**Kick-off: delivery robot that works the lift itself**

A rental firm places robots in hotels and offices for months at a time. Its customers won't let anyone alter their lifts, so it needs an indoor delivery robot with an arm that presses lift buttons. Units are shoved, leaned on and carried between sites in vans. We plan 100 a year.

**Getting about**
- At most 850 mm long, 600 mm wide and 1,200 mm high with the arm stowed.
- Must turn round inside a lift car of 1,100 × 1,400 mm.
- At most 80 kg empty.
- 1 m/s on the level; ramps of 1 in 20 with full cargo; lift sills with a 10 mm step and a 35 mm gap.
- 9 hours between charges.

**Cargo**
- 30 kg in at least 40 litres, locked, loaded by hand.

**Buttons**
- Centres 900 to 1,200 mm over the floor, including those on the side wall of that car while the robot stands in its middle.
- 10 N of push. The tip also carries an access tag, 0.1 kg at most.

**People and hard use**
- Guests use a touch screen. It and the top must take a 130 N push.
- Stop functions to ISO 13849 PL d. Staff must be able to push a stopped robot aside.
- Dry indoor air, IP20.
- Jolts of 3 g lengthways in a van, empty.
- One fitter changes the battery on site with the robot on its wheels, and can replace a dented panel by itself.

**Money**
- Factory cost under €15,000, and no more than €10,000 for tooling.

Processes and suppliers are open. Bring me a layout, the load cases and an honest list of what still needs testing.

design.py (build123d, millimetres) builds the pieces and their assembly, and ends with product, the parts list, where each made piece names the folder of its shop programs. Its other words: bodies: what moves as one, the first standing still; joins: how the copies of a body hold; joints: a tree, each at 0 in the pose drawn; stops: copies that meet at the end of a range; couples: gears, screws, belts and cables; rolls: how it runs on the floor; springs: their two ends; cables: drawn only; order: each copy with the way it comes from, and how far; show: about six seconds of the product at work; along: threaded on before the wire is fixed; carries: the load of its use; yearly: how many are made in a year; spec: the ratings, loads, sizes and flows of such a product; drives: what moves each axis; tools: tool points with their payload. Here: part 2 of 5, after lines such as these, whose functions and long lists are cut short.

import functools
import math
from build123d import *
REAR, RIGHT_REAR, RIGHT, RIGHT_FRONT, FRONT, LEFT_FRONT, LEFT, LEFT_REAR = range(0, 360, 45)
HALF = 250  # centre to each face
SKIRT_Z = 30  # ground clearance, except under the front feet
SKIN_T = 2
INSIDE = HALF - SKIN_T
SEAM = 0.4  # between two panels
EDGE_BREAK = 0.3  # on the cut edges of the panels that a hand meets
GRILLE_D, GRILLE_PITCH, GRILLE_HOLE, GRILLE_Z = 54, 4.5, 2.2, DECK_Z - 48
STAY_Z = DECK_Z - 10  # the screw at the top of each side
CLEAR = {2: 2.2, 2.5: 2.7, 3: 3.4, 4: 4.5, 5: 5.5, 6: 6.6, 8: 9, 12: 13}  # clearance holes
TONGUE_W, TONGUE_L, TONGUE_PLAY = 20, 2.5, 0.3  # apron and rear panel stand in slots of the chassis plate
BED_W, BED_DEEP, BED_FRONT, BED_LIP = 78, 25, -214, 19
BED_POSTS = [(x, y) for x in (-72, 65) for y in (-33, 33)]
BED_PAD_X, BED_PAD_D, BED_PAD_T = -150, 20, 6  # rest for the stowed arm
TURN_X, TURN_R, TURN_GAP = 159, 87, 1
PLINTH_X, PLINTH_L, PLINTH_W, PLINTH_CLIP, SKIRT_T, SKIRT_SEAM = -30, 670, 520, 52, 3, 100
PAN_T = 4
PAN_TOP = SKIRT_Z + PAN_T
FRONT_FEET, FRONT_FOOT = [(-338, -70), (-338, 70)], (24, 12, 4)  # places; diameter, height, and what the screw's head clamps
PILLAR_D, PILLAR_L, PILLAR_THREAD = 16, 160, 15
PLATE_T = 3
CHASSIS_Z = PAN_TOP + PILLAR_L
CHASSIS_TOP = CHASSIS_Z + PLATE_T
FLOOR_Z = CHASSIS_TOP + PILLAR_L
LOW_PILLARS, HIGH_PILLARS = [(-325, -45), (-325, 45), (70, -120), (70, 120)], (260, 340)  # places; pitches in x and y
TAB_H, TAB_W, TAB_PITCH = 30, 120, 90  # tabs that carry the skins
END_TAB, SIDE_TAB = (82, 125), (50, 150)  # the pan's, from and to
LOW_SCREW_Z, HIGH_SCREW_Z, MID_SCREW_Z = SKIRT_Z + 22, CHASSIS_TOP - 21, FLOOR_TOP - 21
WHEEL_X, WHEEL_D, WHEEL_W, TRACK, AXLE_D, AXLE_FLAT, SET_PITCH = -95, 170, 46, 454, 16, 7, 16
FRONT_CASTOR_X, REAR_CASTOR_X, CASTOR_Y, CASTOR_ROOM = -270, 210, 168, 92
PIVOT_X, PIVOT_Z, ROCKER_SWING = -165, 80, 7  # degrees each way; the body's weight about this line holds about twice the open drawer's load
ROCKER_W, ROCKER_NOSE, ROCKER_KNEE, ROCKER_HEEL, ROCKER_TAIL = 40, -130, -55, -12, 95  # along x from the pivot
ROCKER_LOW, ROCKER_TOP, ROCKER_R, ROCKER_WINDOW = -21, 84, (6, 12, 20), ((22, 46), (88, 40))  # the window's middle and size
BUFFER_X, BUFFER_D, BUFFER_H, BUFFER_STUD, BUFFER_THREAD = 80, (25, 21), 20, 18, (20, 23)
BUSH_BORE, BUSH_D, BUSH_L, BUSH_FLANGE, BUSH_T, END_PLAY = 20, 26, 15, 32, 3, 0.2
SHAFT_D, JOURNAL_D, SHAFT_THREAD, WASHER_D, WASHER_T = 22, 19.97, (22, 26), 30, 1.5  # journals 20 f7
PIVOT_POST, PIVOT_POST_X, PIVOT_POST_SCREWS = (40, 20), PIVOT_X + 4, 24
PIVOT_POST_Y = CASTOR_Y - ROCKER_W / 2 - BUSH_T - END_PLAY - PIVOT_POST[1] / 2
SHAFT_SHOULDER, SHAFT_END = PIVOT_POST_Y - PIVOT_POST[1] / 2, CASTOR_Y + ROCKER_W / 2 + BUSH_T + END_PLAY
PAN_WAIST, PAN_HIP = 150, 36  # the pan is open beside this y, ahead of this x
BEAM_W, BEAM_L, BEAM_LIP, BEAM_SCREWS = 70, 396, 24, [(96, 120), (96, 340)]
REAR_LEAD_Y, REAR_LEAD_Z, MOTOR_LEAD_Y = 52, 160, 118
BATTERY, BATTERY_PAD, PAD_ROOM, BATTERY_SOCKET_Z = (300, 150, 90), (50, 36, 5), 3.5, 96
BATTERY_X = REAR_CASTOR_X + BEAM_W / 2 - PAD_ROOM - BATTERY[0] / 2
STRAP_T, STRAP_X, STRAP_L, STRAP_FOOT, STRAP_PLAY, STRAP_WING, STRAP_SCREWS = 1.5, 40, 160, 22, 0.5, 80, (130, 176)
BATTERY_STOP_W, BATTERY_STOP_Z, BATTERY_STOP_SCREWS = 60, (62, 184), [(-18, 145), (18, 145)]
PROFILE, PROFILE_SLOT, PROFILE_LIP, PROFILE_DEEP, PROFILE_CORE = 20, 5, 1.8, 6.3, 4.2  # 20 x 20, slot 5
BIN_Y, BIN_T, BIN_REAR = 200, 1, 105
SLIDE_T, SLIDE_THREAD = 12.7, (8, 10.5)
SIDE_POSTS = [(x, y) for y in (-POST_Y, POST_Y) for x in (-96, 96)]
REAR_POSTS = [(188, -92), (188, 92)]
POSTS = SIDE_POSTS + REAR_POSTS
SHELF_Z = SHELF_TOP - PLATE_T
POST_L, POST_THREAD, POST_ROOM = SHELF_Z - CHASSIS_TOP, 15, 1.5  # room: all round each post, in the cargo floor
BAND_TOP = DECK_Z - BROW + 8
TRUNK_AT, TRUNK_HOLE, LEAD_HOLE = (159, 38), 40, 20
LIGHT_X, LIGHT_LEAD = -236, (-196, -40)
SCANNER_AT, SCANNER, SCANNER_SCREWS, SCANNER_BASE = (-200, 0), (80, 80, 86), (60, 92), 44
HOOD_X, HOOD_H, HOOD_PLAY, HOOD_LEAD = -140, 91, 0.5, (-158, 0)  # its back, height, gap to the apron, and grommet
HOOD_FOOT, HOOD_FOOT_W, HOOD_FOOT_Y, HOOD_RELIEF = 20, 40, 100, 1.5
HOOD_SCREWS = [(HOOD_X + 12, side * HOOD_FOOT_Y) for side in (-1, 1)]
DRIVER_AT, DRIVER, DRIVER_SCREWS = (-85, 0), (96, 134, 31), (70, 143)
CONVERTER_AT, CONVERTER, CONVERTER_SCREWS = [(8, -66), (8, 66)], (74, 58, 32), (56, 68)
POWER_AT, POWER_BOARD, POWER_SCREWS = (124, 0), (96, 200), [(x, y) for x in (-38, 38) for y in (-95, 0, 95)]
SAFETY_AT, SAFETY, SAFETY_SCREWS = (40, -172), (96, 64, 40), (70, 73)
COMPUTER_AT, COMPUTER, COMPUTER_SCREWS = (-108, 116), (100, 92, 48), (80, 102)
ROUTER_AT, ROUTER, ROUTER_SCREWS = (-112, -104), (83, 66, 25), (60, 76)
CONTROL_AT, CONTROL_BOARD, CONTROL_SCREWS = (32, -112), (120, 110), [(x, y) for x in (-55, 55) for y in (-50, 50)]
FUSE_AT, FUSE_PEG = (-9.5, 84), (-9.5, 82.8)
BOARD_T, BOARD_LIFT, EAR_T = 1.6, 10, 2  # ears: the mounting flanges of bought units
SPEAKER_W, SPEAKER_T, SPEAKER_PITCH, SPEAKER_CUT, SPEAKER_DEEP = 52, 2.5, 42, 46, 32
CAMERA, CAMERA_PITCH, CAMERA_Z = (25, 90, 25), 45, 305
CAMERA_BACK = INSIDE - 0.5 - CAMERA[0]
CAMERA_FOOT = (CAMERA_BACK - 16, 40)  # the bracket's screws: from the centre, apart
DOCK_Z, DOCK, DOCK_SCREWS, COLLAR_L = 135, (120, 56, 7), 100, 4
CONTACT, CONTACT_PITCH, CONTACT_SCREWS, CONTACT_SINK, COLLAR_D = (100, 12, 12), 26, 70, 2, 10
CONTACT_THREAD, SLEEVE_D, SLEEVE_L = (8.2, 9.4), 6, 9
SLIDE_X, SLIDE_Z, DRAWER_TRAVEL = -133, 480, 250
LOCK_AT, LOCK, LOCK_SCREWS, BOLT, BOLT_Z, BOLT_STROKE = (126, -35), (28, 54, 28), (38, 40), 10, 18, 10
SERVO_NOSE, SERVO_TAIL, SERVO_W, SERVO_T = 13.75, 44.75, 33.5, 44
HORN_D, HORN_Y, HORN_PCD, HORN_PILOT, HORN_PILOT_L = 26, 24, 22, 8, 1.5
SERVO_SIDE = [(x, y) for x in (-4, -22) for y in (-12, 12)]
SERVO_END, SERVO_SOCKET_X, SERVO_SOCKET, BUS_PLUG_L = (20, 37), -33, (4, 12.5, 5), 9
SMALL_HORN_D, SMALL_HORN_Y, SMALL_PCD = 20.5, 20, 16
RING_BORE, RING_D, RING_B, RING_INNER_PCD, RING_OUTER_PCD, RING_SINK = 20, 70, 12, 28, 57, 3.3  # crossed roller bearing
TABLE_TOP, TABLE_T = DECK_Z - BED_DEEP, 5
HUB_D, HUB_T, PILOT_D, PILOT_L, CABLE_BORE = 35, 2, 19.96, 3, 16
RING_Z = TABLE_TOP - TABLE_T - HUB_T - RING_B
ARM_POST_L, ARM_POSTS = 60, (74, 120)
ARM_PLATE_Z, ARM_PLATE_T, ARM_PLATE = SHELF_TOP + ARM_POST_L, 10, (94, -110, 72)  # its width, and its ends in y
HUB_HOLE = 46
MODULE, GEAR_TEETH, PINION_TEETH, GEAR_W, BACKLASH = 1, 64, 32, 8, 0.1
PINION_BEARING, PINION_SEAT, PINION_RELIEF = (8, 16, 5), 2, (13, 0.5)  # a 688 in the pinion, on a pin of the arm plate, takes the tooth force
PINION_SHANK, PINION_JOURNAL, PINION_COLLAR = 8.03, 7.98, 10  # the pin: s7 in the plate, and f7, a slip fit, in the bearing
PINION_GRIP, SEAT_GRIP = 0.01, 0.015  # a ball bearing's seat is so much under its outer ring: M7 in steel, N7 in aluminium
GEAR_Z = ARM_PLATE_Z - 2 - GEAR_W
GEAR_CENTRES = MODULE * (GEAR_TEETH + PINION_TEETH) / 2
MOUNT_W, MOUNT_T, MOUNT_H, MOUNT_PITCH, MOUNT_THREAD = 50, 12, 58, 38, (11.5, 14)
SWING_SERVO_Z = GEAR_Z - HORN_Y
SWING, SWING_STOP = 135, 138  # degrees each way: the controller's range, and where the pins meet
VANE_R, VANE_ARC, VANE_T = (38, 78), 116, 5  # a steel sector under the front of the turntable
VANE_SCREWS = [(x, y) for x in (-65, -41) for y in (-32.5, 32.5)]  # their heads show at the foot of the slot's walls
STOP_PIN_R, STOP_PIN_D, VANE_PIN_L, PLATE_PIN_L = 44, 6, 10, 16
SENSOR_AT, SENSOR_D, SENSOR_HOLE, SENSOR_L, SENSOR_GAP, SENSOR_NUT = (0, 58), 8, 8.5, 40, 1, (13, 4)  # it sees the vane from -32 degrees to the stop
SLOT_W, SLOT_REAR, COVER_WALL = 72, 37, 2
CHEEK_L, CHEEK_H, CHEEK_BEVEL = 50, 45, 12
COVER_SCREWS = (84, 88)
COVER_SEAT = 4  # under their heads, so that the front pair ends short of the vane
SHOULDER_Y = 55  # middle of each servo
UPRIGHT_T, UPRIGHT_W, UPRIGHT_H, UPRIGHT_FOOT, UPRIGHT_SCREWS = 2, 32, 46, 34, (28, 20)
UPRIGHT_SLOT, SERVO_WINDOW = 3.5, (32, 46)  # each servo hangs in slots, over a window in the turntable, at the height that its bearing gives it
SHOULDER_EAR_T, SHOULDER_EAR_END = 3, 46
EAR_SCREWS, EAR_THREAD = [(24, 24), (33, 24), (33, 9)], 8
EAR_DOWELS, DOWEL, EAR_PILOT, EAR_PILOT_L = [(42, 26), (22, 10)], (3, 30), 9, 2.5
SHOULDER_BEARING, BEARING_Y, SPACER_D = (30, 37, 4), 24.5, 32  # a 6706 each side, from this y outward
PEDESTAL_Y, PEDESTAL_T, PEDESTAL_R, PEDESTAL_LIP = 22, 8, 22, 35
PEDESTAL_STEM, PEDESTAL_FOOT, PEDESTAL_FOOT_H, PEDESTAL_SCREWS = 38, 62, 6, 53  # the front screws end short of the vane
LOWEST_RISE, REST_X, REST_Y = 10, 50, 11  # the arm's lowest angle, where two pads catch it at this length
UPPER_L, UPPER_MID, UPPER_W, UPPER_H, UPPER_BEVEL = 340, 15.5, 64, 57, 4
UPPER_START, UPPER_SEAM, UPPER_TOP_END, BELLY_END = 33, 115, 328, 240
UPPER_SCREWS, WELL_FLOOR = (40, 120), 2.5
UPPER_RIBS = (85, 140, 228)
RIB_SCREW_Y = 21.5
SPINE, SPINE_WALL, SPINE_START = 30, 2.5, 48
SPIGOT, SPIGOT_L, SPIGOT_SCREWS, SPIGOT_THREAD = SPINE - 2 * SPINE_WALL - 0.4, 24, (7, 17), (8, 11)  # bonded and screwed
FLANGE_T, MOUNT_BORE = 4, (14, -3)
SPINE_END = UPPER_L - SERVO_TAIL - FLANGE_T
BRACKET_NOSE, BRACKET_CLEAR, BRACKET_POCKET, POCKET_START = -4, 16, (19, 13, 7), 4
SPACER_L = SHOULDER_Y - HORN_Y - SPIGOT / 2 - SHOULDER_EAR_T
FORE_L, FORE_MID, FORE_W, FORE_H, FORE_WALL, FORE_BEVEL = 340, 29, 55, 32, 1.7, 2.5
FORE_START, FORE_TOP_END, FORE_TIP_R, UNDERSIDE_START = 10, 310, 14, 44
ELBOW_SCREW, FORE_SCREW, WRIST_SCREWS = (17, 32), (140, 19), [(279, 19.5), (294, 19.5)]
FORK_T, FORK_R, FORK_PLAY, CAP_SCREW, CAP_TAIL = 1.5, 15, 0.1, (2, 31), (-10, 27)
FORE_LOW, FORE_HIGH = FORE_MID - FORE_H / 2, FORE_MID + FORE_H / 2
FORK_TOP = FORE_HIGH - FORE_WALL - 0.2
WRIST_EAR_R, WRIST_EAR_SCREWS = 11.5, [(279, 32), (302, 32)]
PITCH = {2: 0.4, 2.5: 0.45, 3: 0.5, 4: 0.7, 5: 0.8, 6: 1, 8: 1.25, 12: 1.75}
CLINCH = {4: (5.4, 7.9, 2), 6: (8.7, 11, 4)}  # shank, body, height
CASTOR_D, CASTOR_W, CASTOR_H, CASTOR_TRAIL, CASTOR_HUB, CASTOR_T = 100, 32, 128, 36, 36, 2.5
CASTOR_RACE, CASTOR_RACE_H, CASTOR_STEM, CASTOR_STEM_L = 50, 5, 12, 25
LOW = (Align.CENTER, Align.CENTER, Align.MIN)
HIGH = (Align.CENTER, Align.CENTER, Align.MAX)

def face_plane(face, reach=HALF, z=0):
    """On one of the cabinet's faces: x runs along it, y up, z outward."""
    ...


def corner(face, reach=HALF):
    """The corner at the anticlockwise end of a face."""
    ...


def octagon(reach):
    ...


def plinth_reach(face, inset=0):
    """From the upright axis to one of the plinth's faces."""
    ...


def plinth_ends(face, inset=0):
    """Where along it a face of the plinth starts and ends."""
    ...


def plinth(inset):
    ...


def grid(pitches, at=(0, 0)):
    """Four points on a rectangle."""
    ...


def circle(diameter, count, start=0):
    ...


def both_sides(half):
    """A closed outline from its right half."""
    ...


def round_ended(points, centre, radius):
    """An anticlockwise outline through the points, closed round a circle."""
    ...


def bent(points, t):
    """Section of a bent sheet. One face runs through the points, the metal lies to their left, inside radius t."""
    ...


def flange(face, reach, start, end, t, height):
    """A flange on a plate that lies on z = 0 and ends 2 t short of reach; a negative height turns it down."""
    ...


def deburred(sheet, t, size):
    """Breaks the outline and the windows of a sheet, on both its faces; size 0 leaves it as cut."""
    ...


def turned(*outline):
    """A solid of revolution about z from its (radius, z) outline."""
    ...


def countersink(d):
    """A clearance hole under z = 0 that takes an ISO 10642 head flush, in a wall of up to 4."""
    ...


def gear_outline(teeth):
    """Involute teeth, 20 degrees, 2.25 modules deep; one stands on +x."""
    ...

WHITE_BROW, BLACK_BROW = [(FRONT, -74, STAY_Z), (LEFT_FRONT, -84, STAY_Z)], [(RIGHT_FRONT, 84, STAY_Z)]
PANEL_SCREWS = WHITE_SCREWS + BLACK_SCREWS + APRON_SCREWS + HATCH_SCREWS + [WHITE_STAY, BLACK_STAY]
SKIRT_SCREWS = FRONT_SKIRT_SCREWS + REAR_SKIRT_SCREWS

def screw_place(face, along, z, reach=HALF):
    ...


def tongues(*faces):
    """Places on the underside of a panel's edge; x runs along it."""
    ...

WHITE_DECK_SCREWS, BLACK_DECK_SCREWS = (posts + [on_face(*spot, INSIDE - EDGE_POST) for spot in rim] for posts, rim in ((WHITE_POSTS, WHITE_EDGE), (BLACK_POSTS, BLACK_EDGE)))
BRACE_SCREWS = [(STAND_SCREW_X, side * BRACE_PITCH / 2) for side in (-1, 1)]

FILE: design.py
def make_strike():  # z = 0 is the bolt's height
    x, t = BIN_REAR - BIN_T, SKIN_T
    with BuildPart() as part:
        with BuildSketch(Plane.XY.offset(-12)):
            add(bent([(x, 24), (x, -4), (LOCK_AT[0] + 12, -4)], t))
        extrude(amount=40)
        with Locations((LOCK_AT[0], 0, 0)):
            Box(BOLT + 1.5, 20, BOLT + 3, mode=Mode.SUBTRACT)
    return part.part


# ---- Running gear and frame

CASTORS = [(x, y) for x in (FRONT_CASTOR_X, REAR_CASTOR_X) for y in (-CASTOR_Y, CASTOR_Y)]
PIVOT_POST_HOLES = grid((PIVOT_POST_SCREWS, 2 * PIVOT_POST_Y), (PIVOT_POST_X, 0))
BEAM_HOLES = [p for pitches in BEAM_SCREWS for p in grid(pitches, (REAR_CASTOR_X, 0))]
BEAM_REAR = REAR_CASTOR_X + BEAM_W / 2
STRAP_HOLES, STRAP_Z = grid(STRAP_SCREWS, (STRAP_X, 0)), PAN_TOP + BATTERY[2] + STRAP_PLAY
CAMERA_FEET = grid((2 * CAMERA_FOOT[0], CAMERA_FOOT[1]))
LEAD_HOLES = [(0, -MOTOR_LEAD_Y), (0, MOTOR_LEAD_Y), (REAR_CASTOR_X, -REAR_LEAD_Y), (REAR_CASTOR_X, REAR_LEAD_Y)]
POWER_HOLES, CONTROL_HOLES = ([(at[0] + x, at[1] + y) for x, y in screws] for at, screws in ((POWER_AT, POWER_SCREWS), (CONTROL_AT, CONTROL_SCREWS)))
SWING_POSTS = grid(ARM_POSTS, (TURN_X, 0))
DECK_POSTS = WHITE_DECK_SCREWS + BLACK_DECK_SCREWS


def skirt_holes(level, plate_z):
    """The places of the skirts' screws on a plate's flanges."""
    return [screw_place(face, along, z - plate_z, plinth_reach(face, SKIRT_T)) for face, along, z in SKIRT_SCREWS if z == level]


def make_base_pan(edge=EDGE_BREAK):
    """The battery slides out over it, between the two rear tabs."""
    with BuildPart() as part:
        with BuildSketch():
            add(plinth(SKIRT_T + 2.5 * PAN_T))  # its edge stays clear of the bends
            with Locations(*[(x + math.copysign(HALF / 2, x), math.copysign(END_TAB[1] + HALF / 2, y)) for x, y in CASTORS]):  # the corners are open from the tabs on, so that no point stands out
                Rectangle(HALF, HALF, mode=Mode.SUBTRACT)
            with Locations((SIDE_TAB[1] + HALF / 2, 0)):
                with GridLocations(1, 2 * CASTOR_Y + HALF, 1, 2):
                    Rectangle(HALF, HALF, mode=Mode.SUBTRACT)
            with Locations(((FRONT_CASTOR_X + PAN_HIP) / 2, 0)):  # open under the rockers and wheels
                with GridLocations(1, 2 * PAN_WAIST + HALF, 1, 2):
                    RectangleRounded(PAN_HIP - FRONT_CASTOR_X, HALF, 20, mode=Mode.SUBTRACT)
            with Locations(*LOW_PILLARS, *PIVOT_POST_HOLES):
                Circle(CLEAR[6] / 2, mode=Mode.SUBTRACT)
            with Locations(*STRAP_HOLES, *FRONT_FEET):
                Circle(4 / 2, mode=Mode.SUBTRACT)
        extrude(amount=PAN_T)
        for face, tab, way in ((FRONT, END_TAB, -1), (FRONT, END_TAB, 1), (REAR, END_TAB, -1), (REAR, END_TAB, 1), (LEFT, SIDE_TAB, 1), (RIGHT, SIDE_TAB, -1)):
            add(flange(face, plinth_reach(face, SKIRT_T), *sorted(way * end for end in tab), PAN_T, TAB_H))
        with Locations(*CASTORS):  # where the castors swivel
            Hole(CASTOR_ROOM, PAN_T)
        with Locations(*skirt_holes(LOW_SCREW_Z, SKIRT_Z)):
            Hole(4 / 2, PAN_T + 1)
    return deburred(part.part, PAN_T, edge)


def make_front_foot():
    """Catches the body when someone leans on the open drawer; it hangs under the base pan, from z = 0."""
    d, high, seat = FRONT_FOOT
    r, bore = d / 2, CLEAR[4] / 2
    with BuildPart() as part:
        add(turned((bore, 0), (bore, -seat), (4.5, -seat), (4.5, -high), (r - 2, -high), (r, 2 - high), (r, 0)))
    return part.part


def make_chassis_plate():
    """The plinth's lid, on which the cabinet stands."""
    edge = SKIRT_T + 2 * PLATE_T
    with BuildPart() as part:
        with BuildSketch():
            add(plinth(edge))
            for points, d in ((LOW_PILLARS + grid(HIGH_PILLARS) + PIVOT_POST_HOLES + BEAM_HOLES, CLEAR[6]), (POSTS, CLEAR[5]), (LEAD_HOLES, LEAD_HOLE),
                              (grid(SCANNER_SCREWS, SCANNER_AT) + HOOD_SCREWS + grid(DRIVER_SCREWS, DRIVER_AT) + grid(SAFETY_SCREWS, SAFETY_AT) + POWER_HOLES, 3),
                              ([p for at in CONVERTER_AT for p in grid(CONVERTER_SCREWS, at)], 3)):
                with Locations(*points):
                    Circle(d / 2, mode=Mode.SUBTRACT)
            with Locations(*tongues(REAR, RIGHT_FRONT, FRONT, LEFT_FRONT)):
                SlotCenterToCenter(TONGUE_W + 2, SKIN_T + 2 * TONGUE_PLAY, mode=Mode.SUBTRACT)
        extrude(amount=PLATE_T)
        for face in range(0, 360, 45):
            start, end = plinth_ends(face, edge)
            add(flange(face, plinth_reach(face, SKIRT_T), start + 1, end - 1, PLATE_T, -TAB_H))
        with Locations(*skirt_holes(HIGH_SCREW_Z, CHASSIS_Z)):
            Hole(4 / 2, PLATE_T + 1)
    return part.part


def make_castor_beam():
    """A channel that hangs under the chassis plate and carries the rear castors; z = 0 is its underside."""
    wall, lip, high = BEAM_W / 2, BEAM_W / 2 + BEAM_LIP, CHASSIS_Z - CASTOR_H - PLATE_T
    with BuildPart() as part:
        with BuildSketch(Plane.XZ):
            add(bent([(-lip, high), (-wall, high), (-wall, 0), (wall, 0), (wall, high), (lip, high)], PLATE_T))
        extrude(amount=BEAM_L / 2, both=True)
        with GridLocations(1, 2 * CASTOR_Y, 1, 2):
            Hole(CLEAR[CASTOR_STEM] / 2)
        with Locations(*[(x - REAR_CASTOR_X, y) for x, y in BEAM_HOLES]):  # clinch nuts
            Hole(CLINCH[6][0] / 2)
        with Locations(*[(x - REAR_CASTOR_X, y) for x, y in POWER_HOLES if x > REAR_CASTOR_X - lip]):  # room for the studs of the power board's standoffs
            Hole(CLEAR[5] / 2)
        with BuildSketch(face_plane(REAR, wall, -CASTOR_H)):
            with Locations(*BATTERY_STOP_SCREWS):
                Circle(CLINCH[6][0] / 2)
            with Locations((-REAR_LEAD_Y, REAR_LEAD_Z), (REAR_LEAD_Y, REAR_LEAD_Z)):
                Circle(LEAD_HOLE / 2)
        extrude(amount=-PLATE_T, mode=Mode.SUBTRACT)
    return part.part


def make_pillar():
    """Tapped M6 at both ends."""
    r, drilled = PILLAR_D / 2, PILLAR_THREAD + 4
    end = [(0, drilled + 1.5), (2.5, drilled), (2.5, PILLAR_THREAD), (3, PILLAR_THREAD), (3, 0), (r - 0.5, 0), (r, 0.5)]
    with BuildPart() as part:
        add(turned(*end, *[(x, PILLAR_L - z) for x, z in reversed(end)]))
    return part.part


def make_pivot_post():
    """Stands between pan and chassis plate, and holds the pivot shaft; z = 0 is its foot."""
    bore = Pos(PIVOT_X - PIVOT_POST_X, 0, PIVOT_Z - PAN_TOP)
    with BuildPart() as part:
        Box(*PIVOT_POST, PILLAR_L, align=LOW)
        with Locations(bore * Rot(90, 0, 0)):  # H7
            Hole(BUSH_BORE / 2)
        chamfer(part.edges().filter_by(GeomType.CIRCLE), 0.5)
        with Locations(bore * Rot(0, 90, 0)):  # set screw
            Cylinder(6 / 2, PIVOT_POST[0], align=LOW, mode=Mode.SUBTRACT)
        with Locations(*[Pos(x, 0, z) * Rot(turn, 0, 0) for x in (-PIVOT_POST_SCREWS / 2, PIVOT_POST_SCREWS / 2) for z, turn in ((0, 0), (PILLAR_L, 180))]):
            add(blind_thread(6, PILLAR_THREAD, PILLAR_THREAD + 2), mode=Mode.SUBTRACT)
    return part.part


def make_pivot_shaft():
    """Along z; its shoulders space the posts, and its ends set the rockers' end play."""
    r = JOURNAL_D / 2
    end = [(SHAFT_D / 2, SHAFT_SHOULDER), (r, SHAFT_SHOULDER), (r, SHAFT_END - 1), (r - 1, SHAFT_END), (0, SHAFT_END)]
    with BuildPart() as part:
        add(turned(*[(x, -z) for x, z in reversed(end)], *end))
        with Locations(Pos(0, 0, -SHAFT_END), Pos(0, 0, SHAFT_END) * Rot(180, 0, 0)):
            add(blind_thread(8, *SHAFT_THREAD), mode=Mode.SUBTRACT)
    return part.part


ROCKER_AXLE, ROCKER_CASTOR = (WHEEL_X - PIVOT_X, WHEEL_D / 2 - PIVOT_Z), (FRONT_CASTOR_X - PIVOT_X, CASTOR_H - PIVOT_Z)


def make_wheel_rocker():
    """About its pivot; its nose reaches over the castor. Left and right are the same piece."""
    seat, (small, knee, large) = ROCKER_CASTOR[1], ROCKER_R
    corners = {(ROCKER_NOSE, ROCKER_TOP): small, (ROCKER_NOSE, seat): 0, (ROCKER_KNEE, seat): knee, (ROCKER_HEEL, ROCKER_LOW): large, (ROCKER_TAIL, ROCKER_LOW): knee, (ROCKER_TAIL, ROCKER_TOP): 0}
    with BuildPart() as part:
        with BuildSketch(Plane.XZ) as side:
            Polygon(*corners, align=None)
            for at, radius in corners.items():
                if radius:
                    fillet(side.vertices().sort_by_distance(at)[0], radius)
            with Locations(ROCKER_WINDOW[0]):
                RectangleRounded(*ROCKER_WINDOW[1], 10, mode=Mode.SUBTRACT)
        extrude(amount=ROCKER_W / 2, both=True)
        for at, d in (((0, 0), BUSH_D), (ROCKER_AXLE, AXLE_D)):  # H7, with a lead-in at each end
            r, y = d / 2, ROCKER_W / 2
            with Locations(Plane.XZ.location * Pos(at)):
                add(turned((0, -y), (r + 0.5, -y), (r, 0.5 - y), (r, y - 0.5), (r + 0.5, y), (0, y)), mode=Mode.SUBTRACT)
        with Locations(*[(ROCKER_AXLE[0], y, ROCKER_AXLE[1]) for y in (-SET_PITCH / 2, SET_PITCH / 2)]):  # set screws on the axle's flat
            Cylinder(6 / 2, ROCKER_TOP, align=HIGH, mode=Mode.SUBTRACT)
        with Locations((ROCKER_CASTOR[0], 0)):  # tapped for the castor's stem
            Hole(CASTOR_STEM / 2)
        with Locations(*[Pos(x, 0, ROCKER_TOP) * Rot(180, 0, 0) for x in (-BUFFER_X, BUFFER_X)]):
            add(blind_thread(6, *BUFFER_THREAD), mode=Mode.SUBTRACT)
    return part.part


def coil(outer, wire, length):
    with BuildPart() as part:
        Cylinder(outer / 2, length, align=LOW)
        Hole(outer / 2 - wire)
    return part.part


def make_battery_strap():
    """A tunnel that the pack slides into, as far as the wing at its front; z = 0 is the underside of its top."""
    y, high = BATTERY[1] / 2 + STRAP_PLAY + STRAP_T, STRAP_Z - PAN_TOP
    foot, front = y + STRAP_FOOT, BATTERY[0] / 2 - BATTERY_X + STRAP_T
    with BuildPart() as part:
        with BuildSketch(Plane.YZ.offset(STRAP_X)):
            add(bent([(foot, STRAP_T - high), (y, STRAP_T - high), (y, STRAP_T), (-y, STRAP_T), (-y, STRAP_T - high), (-foot, STRAP_T - high)], STRAP_T))
        extrude(amount=STRAP_L / 2, both=True)
        Box(2 * (front - 2 * STRAP_T), STRAP_WING, STRAP_T, align=LOW)
        add(flange(FRONT, front, -STRAP_WING / 2, STRAP_WING / 2, STRAP_T, -STRAP_FOOT))
        with Locations(*STRAP_HOLES):
            Hole(CLEAR[4] / 2)
    return part.part


def make_battery_stop():
    """Its pad presses the pack forward; flat, y is the height over the floor."""
    low, high = BATTERY_STOP_Z
    with BuildPart() as part:
        with BuildSketch():
            with Locations((0, (low + high) / 2)):
                RectangleRounded(BATTERY_STOP_W, high - low, 6)
            with Locations(*BATTERY_STOP_SCREWS):
                Circle(CLEAR[6] / 2, mode=Mode.SUBTRACT)
        extrude(amount=PAN_T)
    return part.part


def make_cargo_floor():
    with BuildPart() as part:
        with BuildSketch():
            add(octagon(INSIDE - 2 * PLATE_T))
            room = PROFILE + 2 * POST_ROOM
            with Locations(*REAR_POSTS):
                RectangleRounded(room, room, 1, mode=Mode.SUBTRACT)
            with Locations(*[(x, y + math.copysign(room / 2, y)) for x, y in SIDE_POSTS]):  # open to the edge
                RectangleRounded(room, 2 * room, 1, mode=Mode.SUBTRACT)
            for points, d in ((grid(HIGH_PILLARS), CLEAR[6]), (CAMERA_FEET, CLEAR[3]), (grid(LOCK_SCREWS, LOCK_AT), 3), ([TRUNK_AT], TRUNK_HOLE)):
                with Locations(*points):
                    Circle(d / 2, mode=Mode.SUBTRACT)
        extrude(amount=PLATE_T)
        for face in range(0, 360, 45):
            add(flange(face, INSIDE, -TAB_W / 2, TAB_W / 2, PLATE_T, -TAB_H))
        with Locations(*[screw_place(face, along, z - FLOOR_Z, INSIDE) for face, along, z in PANEL_SCREWS if z == MID_SCREW_Z]):
            Hole(3 / 2, PLATE_T + 1)
    return part.part


def post_section():
    """Half a slot of the profile, turned four times."""
    face, lip, floor = PROFILE / 2, PROFILE / 2 - PROFILE_LIP, PROFILE / 2 - PROFILE_DEEP
    half = [(face, PROFILE_SLOT / 2), (lip, PROFILE_SLOT / 2), (lip, 5.6), (6.8, 5.6), (floor, 2.5)]
    side = [(face, 1 - face), *[(x, -y) for x, y in half], *reversed(half), (face, face - 1)]
    return [p for c, s in ((1, 0), (0, 1), (-1, 0), (0, -1)) for p in [(c * x - s * y, s * x + c * y) for x, y in side]]


def make_post():
    with BuildPart() as part:
        with BuildSketch():
            Polygon(*post_section(), align=None)
            Circle(PROFILE_CORE / 2, mode=Mode.SUBTRACT)
        extrude(amount=POST_L)
        with Locations((0, 0, 0), (0, 0, POST_L)):
            Hole(5 / 2, POST_THREAD)
    return part.part


def make_slide_post():
    """Solid, so that the slide's screw sits in a tapped hole; that faces +y."""
    with BuildPart() as part:
        Box(PROFILE, PROFILE, POST_L, align=LOW)
        with Locations(Pos(), Pos(0, 0, POST_L) * Rot(180, 0, 0)):
            add(blind_thread(5, POST_THREAD, POST_THREAD + 2), mode=Mode.SUBTRACT)
        with Locations(Pos(0, PROFILE / 2, SLIDE_Z - CHASSIS_TOP) * Rot(90, 0, 0)):
            add(blind_thread(4, *SLIDE_THREAD), mode=Mode.SUBTRACT)
    return part.part


def make_shelf():
    """Carries the top bay and the arm. Its three front flanges are the black band under the brow."""
    edge = INSIDE - 2 * PLATE_T
    half = corner(REAR, edge)[1] - 1
    with BuildPart() as part:
        with BuildSketch():
            add(octagon(edge))
            for points, d in ((POSTS, CLEAR[5]), (SWING_POSTS, CLEAR[6]), (BRACE_SCREWS, CLEAR[4]), ([TRUNK_AT], TRUNK_HOLE), ([LIGHT_LEAD], LEAD_HOLE),
                              (DECK_POSTS + BED_POSTS + grid(COMPUTER_SCREWS, COMPUTER_AT) + grid(ROUTER_SCREWS, ROUTER_AT) + CONTROL_HOLES, 3)):
                with Locations(*points):
                    Circle(d / 2, mode=Mode.SUBTRACT)
        extrude(amount=PLATE_T)
        for face in (RIGHT_FRONT, FRONT, LEFT_FRONT):
            add(flange(face, INSIDE, -half, half, PLATE_T, BAND_TOP - SHELF_Z))
        for face in (LEFT_REAR, REAR, RIGHT_REAR):
            add(flange(face, INSIDE, -TAB_W / 2, TAB_W / 2, PLATE_T, TAB_H))
        for face in (RIGHT, LEFT):  # stays for the tops of the skins
            add(flange(face, INSIDE, -TAB_W / 4, TAB_W / 4, PLATE_T, STAY_Z + 6 - SHELF_Z))
        for face, along, z in WHITE_BROW + BLACK_BROW:  # and for the brow, on the front flanges
            with BuildSketch(face_plane(face, INSIDE, z - SHELF_Z)):
                with Locations((along, 6)):
                    Rectangle(TAB_W / 5, z + 16 - BAND_TOP, align=(Align.CENTER, Align.MAX))
            extrude(amount=-PLATE_T)
        with BuildSketch(face_plane(LEFT_FRONT, INSIDE, GRILLE_Z - SHELF_Z)):  # the speaker's baffle
            with Locations((0, -10)):
                RectangleRounded(SPEAKER_W + 12, SPEAKER_W + 32, 6)
            Circle(SPEAKER_CUT / 2, mode=Mode.SUBTRACT)
            with Locations(*grid((SPEAKER_PITCH, SPEAKER_PITCH))):
                Circle(2.5 / 2, mode=Mode.SUBTRACT)
        extrude(amount=-PLATE_T)
        with Locations(*[screw_place(face, along, z - SHELF_Z, INSIDE) for face, along, z in PANEL_SCREWS if z > SHELF_Z]):
            Hole(3 / 2, PLATE_T + 1)
    return part.part


def make_camera_bracket():
    """Hangs under the cargo floor; x = 0 is the camera's back, z = 0 the floor's underside."""
    drop = FLOOR_Z - CAMERA_Z
    with BuildPart() as part:
        with BuildSketch(Plane.XZ):
            add(bent([(0, -drop - 10), (0, 0), (-24, 0)], PLATE_T))
        extrude(amount=CAMERA_PITCH / 2 + 8, both=True)
        with Locations(*[(CAMERA_FOOT[0] - CAMERA_BACK, side * CAMERA_FOOT[1] / 2) for side in (-1, 1)]):
            Hole(3 / 2)
        with BuildSketch(Plane.YZ):
            with Locations((0, -drop)):
                RectangleRounded(26, 24, 4)  # open below, for the camera's plug
                with GridLocations(CAMERA_PITCH, 1, 2, 1):
                    Circle(CLEAR[3] / 2)
        extrude(amount=-PLATE_T, mode=Mode.SUBTRACT)
    return part.part


def make_scanner_hood():
    """With the apron and the chassis plate it makes a closed pocket behind the scanner's slots; z = 0 lies on the plate."""
    reach, wall, bend = INSIDE - HOOD_PLAY, HOOD_X - SKIN_T, 2 * SKIN_T
    half, feet = math.sqrt(2) * reach + HOOD_X - bend, (-HOOD_FOOT_Y, HOOD_FOOT_Y)
    with BuildPart() as part:
        with BuildSketch(Plane.XZ):  # back and roof
            add(bent([(HOOD_X, 0), (HOOD_X, HOOD_H), (-reach, HOOD_H)], SKIN_T))
        extrude(amount=half, both=True)
        extrude(octagon(reach), amount=HOOD_H, dir=(0, 0, 1), mode=Mode.INTERSECT)
        with Locations(*[(HOOD_X, y) for y in feet]):  # reliefs for the feet
            Box(2 * bend, HOOD_FOOT_W + 2 * HOOD_RELIEF, bend + SKIN_T, align=LOW, mode=Mode.SUBTRACT)
        with BuildSketch(*[Plane.XZ.offset(y) for y in feet]):
            add(bent([(wall, bend + SKIN_T), (wall, 0), (HOOD_X + HOOD_FOOT, 0)], SKIN_T))
        extrude(amount=HOOD_FOOT_W / 2, both=True)
        with Locations(*HOOD_SCREWS):
            Hole(CLEAR[3] / 2)
        with Locations(HOOD_LEAD):
            Hole(LEAD_HOLE / 2)
    return part.part


def make_dock_block():
    """Insulates the charge contacts; z = 0 lies on the rear skirt."""
    with BuildPart() as part:
        Box(*DOCK, align=LOW)
        fillet(part.edges().filter_by(Axis.Z), 6)
        chamfer(part.edges().group_by(Axis.Z)[-1], 1.5)
        with Locations((0, 0, DOCK[2])):
            with GridLocations(1, CONTACT_PITCH, 1, 2):
                Box(CONTACT[0] + SEAM, CONTACT[1] + SEAM, 2 * CONTACT_SINK, mode=Mode.SUBTRACT)
        with Locations(*grid((CONTACT_SCREWS, CONTACT_PITCH))):
            Cylinder(COLLAR_D / 2, COLLAR_L, align=HIGH)
            Hole(SLEEVE_D / 2 + 0.2)  # a brass sleeve takes the screw's force and the current
        with GridLocations(DOCK_SCREWS, 1, 2, 1):  # heat-set inserts
            Hole(4 / 2, 6)
    return part.part


def make_dock_contact():
    with BuildPart() as part:
        Box(*CONTACT, align=LOW)
        chamfer(part.edges().group_by(Axis.Z)[-1], 1.5)
        with GridLocations(CONTACT_SCREWS, 1, 2, 1):
            add(blind_thread(4, *CONTACT_THREAD), mode=Mode.SUBTRACT)
    return part.part


def blind_thread(d, deep, drilled):
    """A tapped hole from z = 0 upward, with its core hole and the drill's point."""
    core = (d - PITCH[d]) / 2
    return turned((0, 0), (d / 2, 0), (d / 2, deep), (core, deep), (core, drilled), (0, drilled + 0.6 * core))


def board(size, screws):
    with BuildPart() as part:
        with BuildSketch():
            RectangleRounded(*size, 3)
            with Locations(*screws):
                Circle(1.6, mode=Mode.SUBTRACT)
        extrude(amount=BOARD_T)
    return part.part


def make_power_board():
    with BuildPart() as part:
        add(board(POWER_BOARD, POWER_SCREWS))
        with Locations(FUSE_PEG):  # locates the main fuse's holder
            Hole(1.2)
    return part.part


def make_control_board():
    return board(CONTROL_BOARD, CONTROL_SCREWS)


# ---- Swing axis: z is the axis

INNER_RING_HOLES, OUTER_RING_HOLES = circle(RING_INNER_PCD, 6), circle(RING_OUTER_PCD, 6)
HORN_HOLES, SMALL_HORN_HOLES = circle(HORN_PCD, 4, 45), circle(SMALL_PCD, 4, 45)
MOUNT_Y = -GEAR_CENTRES - SERVO_TAIL - MOUNT_T / 2
MOUNT_HOLES = [(-MOUNT_PITCH / 2, MOUNT_Y), (MOUNT_PITCH / 2, MOUNT_Y)]
UPRIGHT_HOLES = [p for side in (-1, 1) for p in grid((2 * UPRIGHT_SCREWS[0], UPRIGHT_SCREWS[1]), (0, side * SHOULDER_Y))]
PEDESTAL_HOLES = grid((PEDESTAL_SCREWS, 2 * PEDESTAL_Y + PEDESTAL_T))
RING_SEAT = RING_Z - ARM_PLATE_Z
STOP_PIN_ANGLE = 180 - SWING_STOP - 2 * math.degrees(math.asin(STOP_PIN_D / 2 / STOP_PIN_R))
STOP_PINS = [circle(2 * STOP_PIN_R, 1, side * STOP_PIN_ANGLE)[0] for side in (-1, 1)]


def make_arm_plate():
    wide, start, end = ARM_PLATE
    with BuildPart() as part:
        with BuildSketch():
            with Locations((0, (start + end) / 2)):
                RectangleRounded(wide, end - start, 8)
            for points, d in (([(0, 0)], HUB_HOLE), ([(0, -GEAR_CENTRES)], PINION_BEARING[0]), (OUTER_RING_HOLES, 3), (grid(ARM_POSTS), CLEAR[6]), (MOUNT_HOLES, CLEAR[4]),
                              (STOP_PINS, STOP_PIN_D), ([SENSOR_AT], SENSOR_HOLE)):
                with Locations(*points):
                    Circle(d / 2, mode=Mode.SUBTRACT)
        extrude(amount=ARM_PLATE_T)
        with Locations((0, 0, RING_SEAT)):  # H7 seat of the bearing, with its lead-in
            add(turned((0, 0), (RING_D / 2, 0), (RING_D / 2, ARM_PLATE_T - RING_SEAT - 0.5), (RING_D / 2 + 0.5, ARM_PLATE_T - RING_SEAT), (0, ARM_PLATE_T - RING_SEAT)), mode=Mode.SUBTRACT)
    return part.part


def make_servo_mount():
    """Hangs the swing servo from the arm plate; z = 0 is its top."""
    with BuildPart() as part:
        Box(MOUNT_W, MOUNT_T, MOUNT_H, align=HIGH)
        chamfer(part.edges().filter_by(Axis.Y).group_by(Axis.Z)[0], 8)
        with Locations(*[Plane.XZ.location * Pos(p) for p in grid(SERVO_END, (0, SWING_SERVO_Z - ARM_PLATE_Z))]):
            Hole(CLEAR[2.5] / 2)
        with Locations(*[Pos(x, 0) * Rot(180, 0, 0) for x, _ in MOUNT_HOLES]):
            add(blind_thread(4, *MOUNT_THREAD), mode=Mode.SUBTRACT)
    return part.part

def pilot(z, way):
    """Outline of the spigot that centres a piece in the bearing's bore."""
    return [(PILOT_D / 2, z), (PILOT_D / 2, z + way * (PILOT_L - 0.5)), (PILOT_D / 2 - 0.5, z + way * PILOT_L), (CABLE_BORE / 2, z + way * PILOT_L)]


def make_swing_gear():
    top = RING_Z - GEAR_Z
    with BuildPart() as part:
        extrude(gear_outline(GEAR_TEETH), amount=GEAR_W, dir=(0, 0, 1))
        add(turned((CABLE_BORE / 2, GEAR_W), (HUB_D / 2, GEAR_W), (HUB_D / 2, top), *pilot(top, 1)))
        Hole(CABLE_BORE / 2)
        with Locations(*INNER_RING_HOLES):
            Hole(CLEAR[3] / 2)
    return part.part


def horn_pilot():
    """The spigot that centres a piece in a servo's horn; it stands below z = 0."""
    r = HORN_PILOT / 2 - 0.02
    return turned((0, 0), (0, -HORN_PILOT_L), (r - 0.3, -HORN_PILOT_L), (r, 0.3 - HORN_PILOT_L), (r, 0))


def make_swing_pinion():
    r, relief = (PINION_BEARING[1] - PINION_GRIP) / 2, PINION_RELIEF[0] / 2
    floor = PINION_SEAT - PINION_RELIEF[1]
    with BuildPart() as part:
        extrude(gear_outline(PINION_TEETH), amount=GEAR_W, dir=(0, 0, 1))
        add(horn_pilot())
        add(turned((0, floor), (relief, floor), (relief, PINION_SEAT), (r, PINION_SEAT), (r, GEAR_W - 0.3), (r + 0.3, GEAR_W), (0, GEAR_W)), mode=Mode.SUBTRACT)  # the bearing's seat
        with Locations(*HORN_HOLES):
            Hole(CLEAR[2.5] / 2)
    return part.part


PINION_PIN_ENDS = (GEAR_Z + PINION_SEAT - ARM_PLATE_Z, GEAR_Z + PINION_SEAT + PINION_BEARING[2] + END_PLAY - ARM_PLATE_Z)  # of its journal


def make_pinion_pin():
    """Pressed into the arm plate up to its collar, which is z = 0; the bearing slides onto it."""
    shank, journal, collar, (end, shoulder) = PINION_SHANK / 2, PINION_JOURNAL / 2, PINION_COLLAR / 2, PINION_PIN_ENDS
    with BuildPart() as part:
        add(turned((0, end), (journal - 0.5, end), (journal, end + 0.5), (journal, shoulder), (collar, shoulder), (collar, 0), (shank, 0), (shank, ARM_PLATE_T - 0.5), (shank - 0.5, ARM_PLATE_T), (0, ARM_PLATE_T)))
    return part.part


def make_swing_vane():
    """Tells the sensor which of the servo's two turns the axis is in, and carries the stop pin."""
    inner, outer = VANE_R
    with BuildPart() as part:
        with BuildSketch() as sector:
            Circle(outer)
            Circle(inner, mode=Mode.SUBTRACT)
            Polygon((0, 0), *[circle(4 * outer, 1, 180 + side * VANE_ARC / 2)[0] for side in (-1, 1)], align=None, mode=Mode.INTERSECT)
            fillet([v for v in sector.vertices() if abs(v.Y) > 1], 2)
            with Locations(*VANE_SCREWS):
                Circle(3 / 2, mode=Mode.SUBTRACT)
            with Locations((-STOP_PIN_R, 0)):  # H7
                Circle(STOP_PIN_D / 2, mode=Mode.SUBTRACT)
        extrude(amount=VANE_T)
    return part.part


def make_swing_hub():
    with BuildPart() as part:
        add(turned(*reversed(pilot(0, -1)), (HUB_D / 2, 0), (HUB_D / 2, HUB_T), *pilot(HUB_T, 1)))
        with Locations(*INNER_RING_HOLES):
            Hole(CLEAR[3] / 2)
    return part.part


def make_turntable():
    with BuildPart() as part:
        with BuildSketch():
            Circle(TURN_R)
            for points, d in (([(0, 0)], RING_BORE), (INNER_RING_HOLES + VANE_SCREWS, CLEAR[3]), (UPRIGHT_HOLES + PEDESTAL_HOLES + grid(COVER_SCREWS), 3)):
                with Locations(*points):
                    Circle(d / 2, mode=Mode.SUBTRACT)
            with Locations((0, -SHOULDER_Y), (0, SHOULDER_Y)):  # under the servos
                RectangleRounded(*SERVO_WINDOW, 2, mode=Mode.SUBTRACT)
        extrude(amount=TABLE_T)
    return part.part


# ---- Shoulder

REST = Pos(0, 0, SERVO_TAIL) * Rot(0, -LOWEST_RISE, 0) * Pos(REST_X, 0, UPPER_MID - UPPER_H / 2 - BED_PAD_T)  # the pads' seat, from the turntable


def cheek_outline(inset):
    x, top = CHEEK_L / 2 - inset, BED_DEEP + CHEEK_H - inset
    bevel = CHEEK_BEVEL - 0.6 * inset
    return both_sides([(x, 0), (x, top - bevel), (x - bevel, top)])


def make_turntable_cover():
    """The round cover with both cheeks; the arm's bed runs on between them. z = 0 lies on the turntable."""
    with BuildPart() as room:  # in the cheeks, whose outer faces follow the rim
        with BuildSketch(Plane.XZ):
            Polygon(*cheek_outline(COVER_WALL), align=None)
        extrude(amount=TURN_R, both=True)
        Cylinder(TURN_R - COVER_WALL, 2 * TURN_R, align=LOW, mode=Mode.INTERSECT)
    with BuildPart() as part:
        Cylinder(TURN_R, BED_DEEP, align=LOW)
        with BuildSketch(Plane.XZ):
            Polygon(*cheek_outline(0), align=None)
        extrude(amount=TURN_R, both=True)
        with BuildSketch(Plane(REST)):  # seat of the pads that stop the arm
            SlotCenterToCenter(2 * REST_Y, BED_PAD_D + 1, rotation=90)
        extrude(amount=-BED_DEEP)
        Cylinder(TURN_R, 2 * TURN_R, align=LOW, mode=Mode.INTERSECT)
        with BuildSketch():
            Circle(TURN_R - COVER_WALL)
            with Locations((SLOT_REAR, 0)):  # web from that seat down to the turntable
                Rectangle(2 * BED_PAD_D, 3 * COVER_WALL, align=(Align.MIN, Align.CENTER), mode=Mode.SUBTRACT)
            with Locations((SLOT_REAR + COVER_WALL, 0)):
                Rectangle(2 * TURN_R, SLOT_W + 2 * COVER_WALL, align=(Align.MAX, Align.CENTER), mode=Mode.SUBTRACT)
            with Locations(*grid(COVER_SCREWS)):
                Circle(5, mode=Mode.SUBTRACT)
            with GridLocations(COVER_SCREWS[0], 1, 2, 1):  # webs from the screw wells to the slot's walls
                Rectangle(COVER_WALL, COVER_SCREWS[1], mode=Mode.SUBTRACT)
        extrude(amount=BED_DEEP - COVER_WALL, mode=Mode.SUBTRACT)
        add(room.part, mode=Mode.SUBTRACT)
        with Locations((SLOT_REAR, 0, 0)):
            Box(2 * TURN_R, SLOT_W, 2 * TURN_R, align=(Align.MAX, Align.CENTER, Align.MIN), mode=Mode.SUBTRACT)
        with Locations((COVER_SCREWS[0] / 2, 0, 0)):  # notch for the servos' leads
            Box(20, 38, 12, align=LOW, mode=Mode.SUBTRACT)
        with Locations(*[(x, y, BED_DEEP) for x, y in grid(COVER_SCREWS)]):
            CounterBoreHole(CLEAR[3] / 2, 3.2, BED_DEEP - COVER_SEAT)
    return part.part


def make_shoulder_upright():
    """Holds a servo by its side."""
    side = SERVO_W / 2
    with BuildPart() as part:
        with BuildSketch(Plane.XZ):
            add(bent([(side, UPRIGHT_H), (side, 0), (UPRIGHT_FOOT, 0)], UPRIGHT_T))
        extrude(amount=UPRIGHT_W / 2, both=True)
        with BuildSketch(Plane.YZ.offset(side)):
            with Locations(*[(y, SERVO_TAIL + x) for x, y in SERVO_SIDE]):
                SlotOverall(UPRIGHT_SLOT, CLEAR[2.5], rotation=90)
            with Locations((0, SERVO_TAIL + SERVO_SOCKET_X)):  # for the plug
                RectangleRounded(SERVO_SOCKET[1] + 2.5, SERVO_SOCKET[0] + 3, 1.5)
        extrude(amount=UPRIGHT_T, mode=Mode.SUBTRACT)
        with Locations(*[(UPRIGHT_SCREWS[0], y) for y in (-UPRIGHT_SCREWS[1] / 2, UPRIGHT_SCREWS[1] / 2)]):
            Hole(CLEAR[3] / 2)
    return part.part


def make_shoulder_pedestal():
    """Holds a shoulder bearing, which spares the servo the arm's loads. Flat: y = 0 is the turntable, z = 0 the inboard face.."""
    foot = [(-PEDESTAL_STEM / 2, PEDESTAL_FOOT_H), (-PEDESTAL_FOOT / 2, PEDESTAL_FOOT_H), (-PEDESTAL_FOOT / 2, 0)]
    r, lip, seat = (SHOULDER_BEARING[1] - SEAT_GRIP) / 2, PEDESTAL_LIP / 2, BEARING_Y + SHOULDER_BEARING[2] - PEDESTAL_Y
    with BuildPart() as part:
        with BuildSketch() as side:
            add(round_ended(both_sides(foot), (0, SERVO_TAIL), PEDESTAL_R))
            fillet(side.vertices().group_by(Axis.Y)[1].sort_by(Axis.X)[1:3], 3.5)
        extrude(amount=PEDESTAL_T, dir=(0, 0, 1))
        with Locations((0, SERVO_TAIL)):  # the bearing's seat, with its lead-in
            add(turned((0, 0), (r + 0.5, 0), (r, 0.5), (r, seat), (lip, seat), (lip, PEDESTAL_T), (0, PEDESTAL_T)), mode=Mode.SUBTRACT)
        with Locations(*[Pos(x, 0, PEDESTAL_T / 2) * Rot(90, 0, 0) for x in (-PEDESTAL_SCREWS / 2, PEDESTAL_SCREWS / 2)]):
            Hole(CLEAR[3] / 2, 2 * PEDESTAL_FOOT_H)
    return part.part


JOURNAL_L = SHOULDER_Y - HORN_Y - BEARING_Y
SPACER_OUTLINE = [(SHOULDER_BEARING[0] / 2 - 0.5, 0), (SHOULDER_BEARING[0] / 2, 0.5), (SHOULDER_BEARING[0] / 2, JOURNAL_L), (SPACER_D / 2, JOURNAL_L), (SPACER_D / 2, SPACER_L)]


def make_horn_spacer():
    """The shoulder's stub shaft, k5 in its bearing; one pilot centres it in the horn, the other in the ear."""
    r, end = EAR_PILOT / 2 - 0.02, SPACER_L + EAR_PILOT_L
    with BuildPart() as part:
        add(turned((0, 0), *SPACER_OUTLINE, (r, SPACER_L), (r, end - 0.5), (r - 0.5, end), (0, end)))
        add(horn_pilot())
        with Locations(*HORN_HOLES):
            Hole(CLEAR[2.5] / 2)
    return part.part


SPINE_LOW, SPINE_HIGH = UPPER_MID - SPINE / 2, UPPER_MID + SPINE / 2
SPIGOT_HIGH = SPINE_HIGH - SPINE_WALL
SPIGOT_LOW = SPIGOT_HIGH - SPIGOT


def make_shoulder_ear():
    """Joins a horn to the bracket; flat, x along the upper arm."""
    with BuildPart() as part:
        with BuildSketch():
            add(round_ended([(SHOULDER_EAR_END, SPIGOT_LOW), (SHOULDER_EAR_END, SPINE_HIGH), (BRACKET_NOSE, SPINE_HIGH)], (0, 0), BRACKET_CLEAR))
            with Locations(Pos(9, 22)):  # lightening slot
                SlotOverall(17, 7, mode=Mode.SUBTRACT)
            for points, d in ((HORN_HOLES, CLEAR[2.5]), (EAR_SCREWS, CLEAR[3]), (EAR_DOWELS, DOWEL[0]), ([(UPPER_SCREWS[0], UPPER_MID)], 2.5), ([(0, 0)], EAR_PILOT)):
                with Locations(*points):
                    Circle(d / 2, mode=Mode.SUBTRACT)
        extrude(amount=SHOULDER_EAR_T)
    return part.part


def make_shoulder_bracket():
    end = SPINE_START + SPIGOT_L
    long, wide, deep = BRACKET_POCKET
    with BuildPart() as part:
        with BuildSketch(Plane.XZ) as side:
            Polygon((BRACKET_NOSE, SPIGOT_LOW), (end - 1, SPIGOT_LOW), (end, SPIGOT_LOW + 1), (end, SPIGOT_HIGH), (SPINE_START, SPIGOT_HIGH), (SPINE_START, SPINE_HIGH), (BRACKET_NOSE, SPINE_HIGH), align=None)
            Circle(BRACKET_CLEAR, mode=Mode.SUBTRACT)  # room for the horn screws and the cables
            fillet(side.vertices().group_by(Axis.X)[0], 3)  # the cables pass the nose
            with Locations(*EAR_DOWELS):  # H7
                Circle(DOWEL[0] / 2, mode=Mode.SUBTRACT)
        extrude(amount=SPIGOT / 2, both=True)
        with BuildSketch(Plane.XY.offset(SPINE_HIGH)):
            with Locations((BRACKET_NOSE + POCKET_START + long / 2, 0)):
                RectangleRounded(long, wide, 3.5)
        extrude(amount=-deep, mode=Mode.SUBTRACT)
        for x, z in EAR_SCREWS:
            with Locations(Plane.XZ.location * Pos(x, z)):
                Hole(2.5 / 2)
                with Locations((0, 0, -SPIGOT / 2), (0, 0, SPIGOT / 2)):
                    Hole(3 / 2, EAR_THREAD)
        with Locations(*[Pos(SPINE_START + x, 0, SPIGOT_HIGH) * Rot(180, 0, 0) for x in SPIGOT_SCREWS]):
            add(blind_thread(3, *SPIGOT_THREAD), mode=Mode.SUBTRACT)
    return part.part


# ---- Upper arm: about the shoulder axis, x along the arm

UPPER_LOW, UPPER_HIGH = UPPER_MID - UPPER_H / 2, UPPER_MID + UPPER_H / 2
BELLY_W = UPPER_W - 2 * UPPER_BEVEL  # the opening that the forearm folds into
SPINE_SCREWS = [SPINE_START + x for x in SPIGOT_SCREWS] + [SPINE_END - x for x in SPIGOT_SCREWS]
BELLY_SCREWS = [(x, y) for x in UPPER_RIBS for y in (-RIB_SCREW_Y, RIB_SCREW_Y)]
BELLY_SEAT = UPPER_LOW + 5  # where the lid's bosses meet the covers'


def make_upper_spine():  # a square tube along x
    with BuildPart() as part:
        with BuildSketch(Plane.YZ.offset(SPINE_START)):
            Rectangle(SPINE, SPINE)
            Rectangle(SPINE - 2 * SPINE_WALL, SPINE - 2 * SPINE_WALL, mode=Mode.SUBTRACT)
        extrude(amount=SPINE_END - SPINE_START)
        with Locations(*[(x, 0, SPINE / 2) for x in SPINE_SCREWS]):
            Hole(CLEAR[3] / 2, 2 * SPINE_WALL)
        with Locations(Plane.XZ.location * Pos(UPPER_SCREWS[1], 0)):
            Hole(2.5 / 2)
    return part.part


def make_elbow_mount():  # x = 0 is the spine's end, z = 0 its middle
    with BuildPart() as part:
        with BuildSketch(Plane.YZ):
            RectangleRounded(SERVO_T, SERVO_W, 2)
            with Locations(*grid(SERVO_END[::-1])):
                Circle(CLEAR[2.5] / 2, mode=Mode.SUBTRACT)
        extrude(amount=FLANGE_T)
        with BuildSketch(Plane.YZ):
            with Locations((0, SPIGOT_HIGH - UPPER_MID - SPIGOT / 2)):
                RectangleRounded(SPIGOT, SPIGOT, 2)
        extrude(amount=-SPIGOT_L)
        chamfer(part.edges().group_by(Axis.X)[0], 0.8)
        with Locations(Plane.YZ.location * Pos(0, MOUNT_BORE[1])):  # lightening bore
            Hole(MOUNT_BORE[0] / 2)
        with Locations(*[(-x, 0, SPIGOT_HIGH - UPPER_MID) for x in SPIGOT_SCREWS]):
            Hole(3 / 2, SPIGOT / 2)
    return part.part


@functools.cache
def upper_body(inset):
    """The upper arm's outside, or the room in it: a bevelled bar that ends round the elbow axis."""
    with BuildPart() as part:
        with BuildSketch(Plane.XZ):
            with Locations(((UPPER_L - UPPER_H) / 2, UPPER_MID)):
                SlotCenterToCenter(UPPER_L + UPPER_H, UPPER_H - 2 * inset)
        extrude(amount=UPPER_W / 2 - inset, both=True)
        chamfer(part.edges().group_by(Axis.Y)[0] + part.edges().group_by(Axis.Y)[-1], UPPER_BEVEL - 0.6 * inset)
    return part.part


def upper_cover(start, end, screw, seat):
    """A length of the cover, open underneath. Its side screws bear on the structure at y = seat."""
    with BuildPart() as part:
        add(upper_body(0))
        add(upper_body(COVER_WALL), mode=Mode.SUBTRACT)
        with Locations((start, 0, UPPER_MID)):
            Box(end - start, 2 * UPPER_W, 2 * UPPER_H, align=(Align.MIN, Align.CENTER, Align.CENTER), mode=Mode.INTERSECT)
        with Locations((0, 0, UPPER_MID)):
            Box(3 * UPPER_L, BELLY_W, UPPER_H, align=HIGH, mode=Mode.SUBTRACT)
        for x in [x for x in UPPER_RIBS if start < x < end]:  # ribs that sit on the spine
            with BuildSketch(Plane.YZ.offset(x)):
                Polygon(*both_sides([(UPPER_W / 2 - 1, BELLY_SEAT), (UPPER_W / 2 - 1, UPPER_HIGH - UPPER_BEVEL), (BELLY_W / 2, UPPER_HIGH - 1)]), align=None)
                with Locations((0, SPINE_HIGH)):
                    Rectangle(SPINE + SEAM, UPPER_H, align=(Align.CENTER, Align.MAX), mode=Mode.SUBTRACT)
            extrude(amount=COVER_WALL / 2, both=True)
            with Locations((x, -RIB_SCREW_Y, BELLY_SEAT), (x, RIB_SCREW_Y, BELLY_SEAT)):
                Cylinder(3.5, 12, align=LOW)
                Cylinder(1.15, 9, align=LOW, mode=Mode.SUBTRACT)
        for side in (-1, 1):  # wells for the side screws
            with Locations(Plane((screw, side * UPPER_W / 2, UPPER_MID), z_dir=(0, side, 0))):
                Cylinder(3.7, UPPER_W / 2 - seat, align=HIGH)
                CounterBoreHole(CLEAR[2.5] / 2, 2.5, UPPER_W / 2 - seat - WELL_FLOOR, UPPER_W / 2 - seat)
    return part.part


def make_short_cover():
    with BuildPart() as part:
        add(upper_cover(UPPER_START - 10, UPPER_SEAM - SEAM / 2, UPPER_SCREWS[0], SPIGOT / 2 + SHOULDER_EAR_T))
        with BuildSketch(Plane.XZ):  # the mouth, whose sides reach toward the shoulder
            Polygon((0, UPPER_LOW), (UPPER_START, UPPER_LOW), (UPPER_START, UPPER_LOW + UPPER_BEVEL), (UPPER_START - 10, 4), (UPPER_START - 10, UPPER_MID),
                    (UPPER_START, UPPER_HIGH - UPPER_BEVEL), (UPPER_START, UPPER_HIGH), (0, UPPER_HIGH), align=None)
        extrude(amount=UPPER_W, both=True, mode=Mode.SUBTRACT)
    return part.part


def make_long_cover():
    with BuildPart() as part:
        add(upper_cover(UPPER_SEAM + SEAM / 2, UPPER_L + UPPER_H, UPPER_SCREWS[1], SPINE / 2))
        with Locations((UPPER_TOP_END, 0, UPPER_MID)):  # the fork that the forearm swings in
            Box(UPPER_H, BELLY_W, 2 * UPPER_H, align=(Align.MIN, Align.CENTER, Align.CENTER), mode=Mode.SUBTRACT)
        with Locations(Plane.XZ.location * Pos(UPPER_L, UPPER_MID)):  # key holes on the elbow axis
            Hole(1.6)
    return part.part


def make_belly_lid():
    with BuildPart() as part:
        with Locations((UPPER_START, 0, UPPER_LOW)):
            Box(BELLY_END - UPPER_START, BELLY_W - SEAM, COVER_WALL, align=(Align.MIN, Align.CENTER, Align.MIN))
        with Locations(*[(x, y, UPPER_LOW) for x in (REST_X, *UPPER_RIBS) for y in (-REST_Y, REST_Y)]):  # saddles under the spine, the first two over the stop pads; the cables run between them
            Box(8, 5, SPINE_LOW - UPPER_LOW, align=LOW)
        with Locations(*[Pos(x, y, UPPER_LOW) * Rot(180, 0, 0) for x, y in BELLY_SCREWS]):
            Cylinder(4.8, BELLY_SEAT - UPPER_LOW, align=HIGH)
            CounterBoreHole(1.6, 3, 2.6)
    return part.part


# ---- Forearm: about the elbow axis, x along the arm

FORK_Y = HORN_Y + FORK_PLAY + FORK_T
UNDERSIDE_TOP = FORE_LOW + FORE_WALL


def make_forearm_spine(edge=EDGE_BREAK):
    """A channel whose legs run on as the elbow's fork."""
    with BuildPart() as part:
        with BuildSketch(Plane.YZ.offset(FORE_START)):
            add(bent([(FORK_Y, UNDERSIDE_TOP), (FORK_Y, FORK_TOP), (-FORK_Y, FORK_TOP), (-FORK_Y, UNDERSIDE_TOP)], FORK_T))
        extrude(amount=FORE_TOP_END - FORE_START)
        top = FORK_TOP - 2 * FORK_T - 1.5
        with BuildSketch(Plane.XZ.offset(FORK_Y - FORK_T), Plane.XZ.offset(-FORK_Y)):
            add(round_ended([(UNDERSIDE_START - 4, UNDERSIDE_TOP), (UNDERSIDE_START - 4, top), (0, top), CAP_TAIL], (0, 0), FORK_R))
        extrude(amount=FORK_T)
        with BuildSketch(Plane.XZ):
            with Locations(*HORN_HOLES, *WRIST_SCREWS):
                Circle(CLEAR[2.5] / 2)
            with Locations(FORE_SCREW, CAP_SCREW):
                Circle(1.2)
            with Locations(ELBOW_SCREW):
                Circle(2 / 2)
            Circle(4.5)
        extrude(amount=FORE_W, both=True, mode=Mode.SUBTRACT)
        with Locations(*[Plane((x, side * FORK_Y, z), z_dir=(0, side, 0)) for x, z in WRIST_EAR_SCREWS for side in (-1, 1)]):
            add(countersink(2), mode=Mode.SUBTRACT)
        with BuildSketch(Plane.XY.offset(FORK_TOP)):  # lightening slots
            with Locations(((FORE_START + FORE_TOP_END) / 2 + 10, 0)):
                with GridLocations(62, 1, 4, 1):
                    SlotOverall(50, 24)
        extrude(amount=-FORK_T, mode=Mode.SUBTRACT)
    return deburred(part.part, FORK_T, edge)
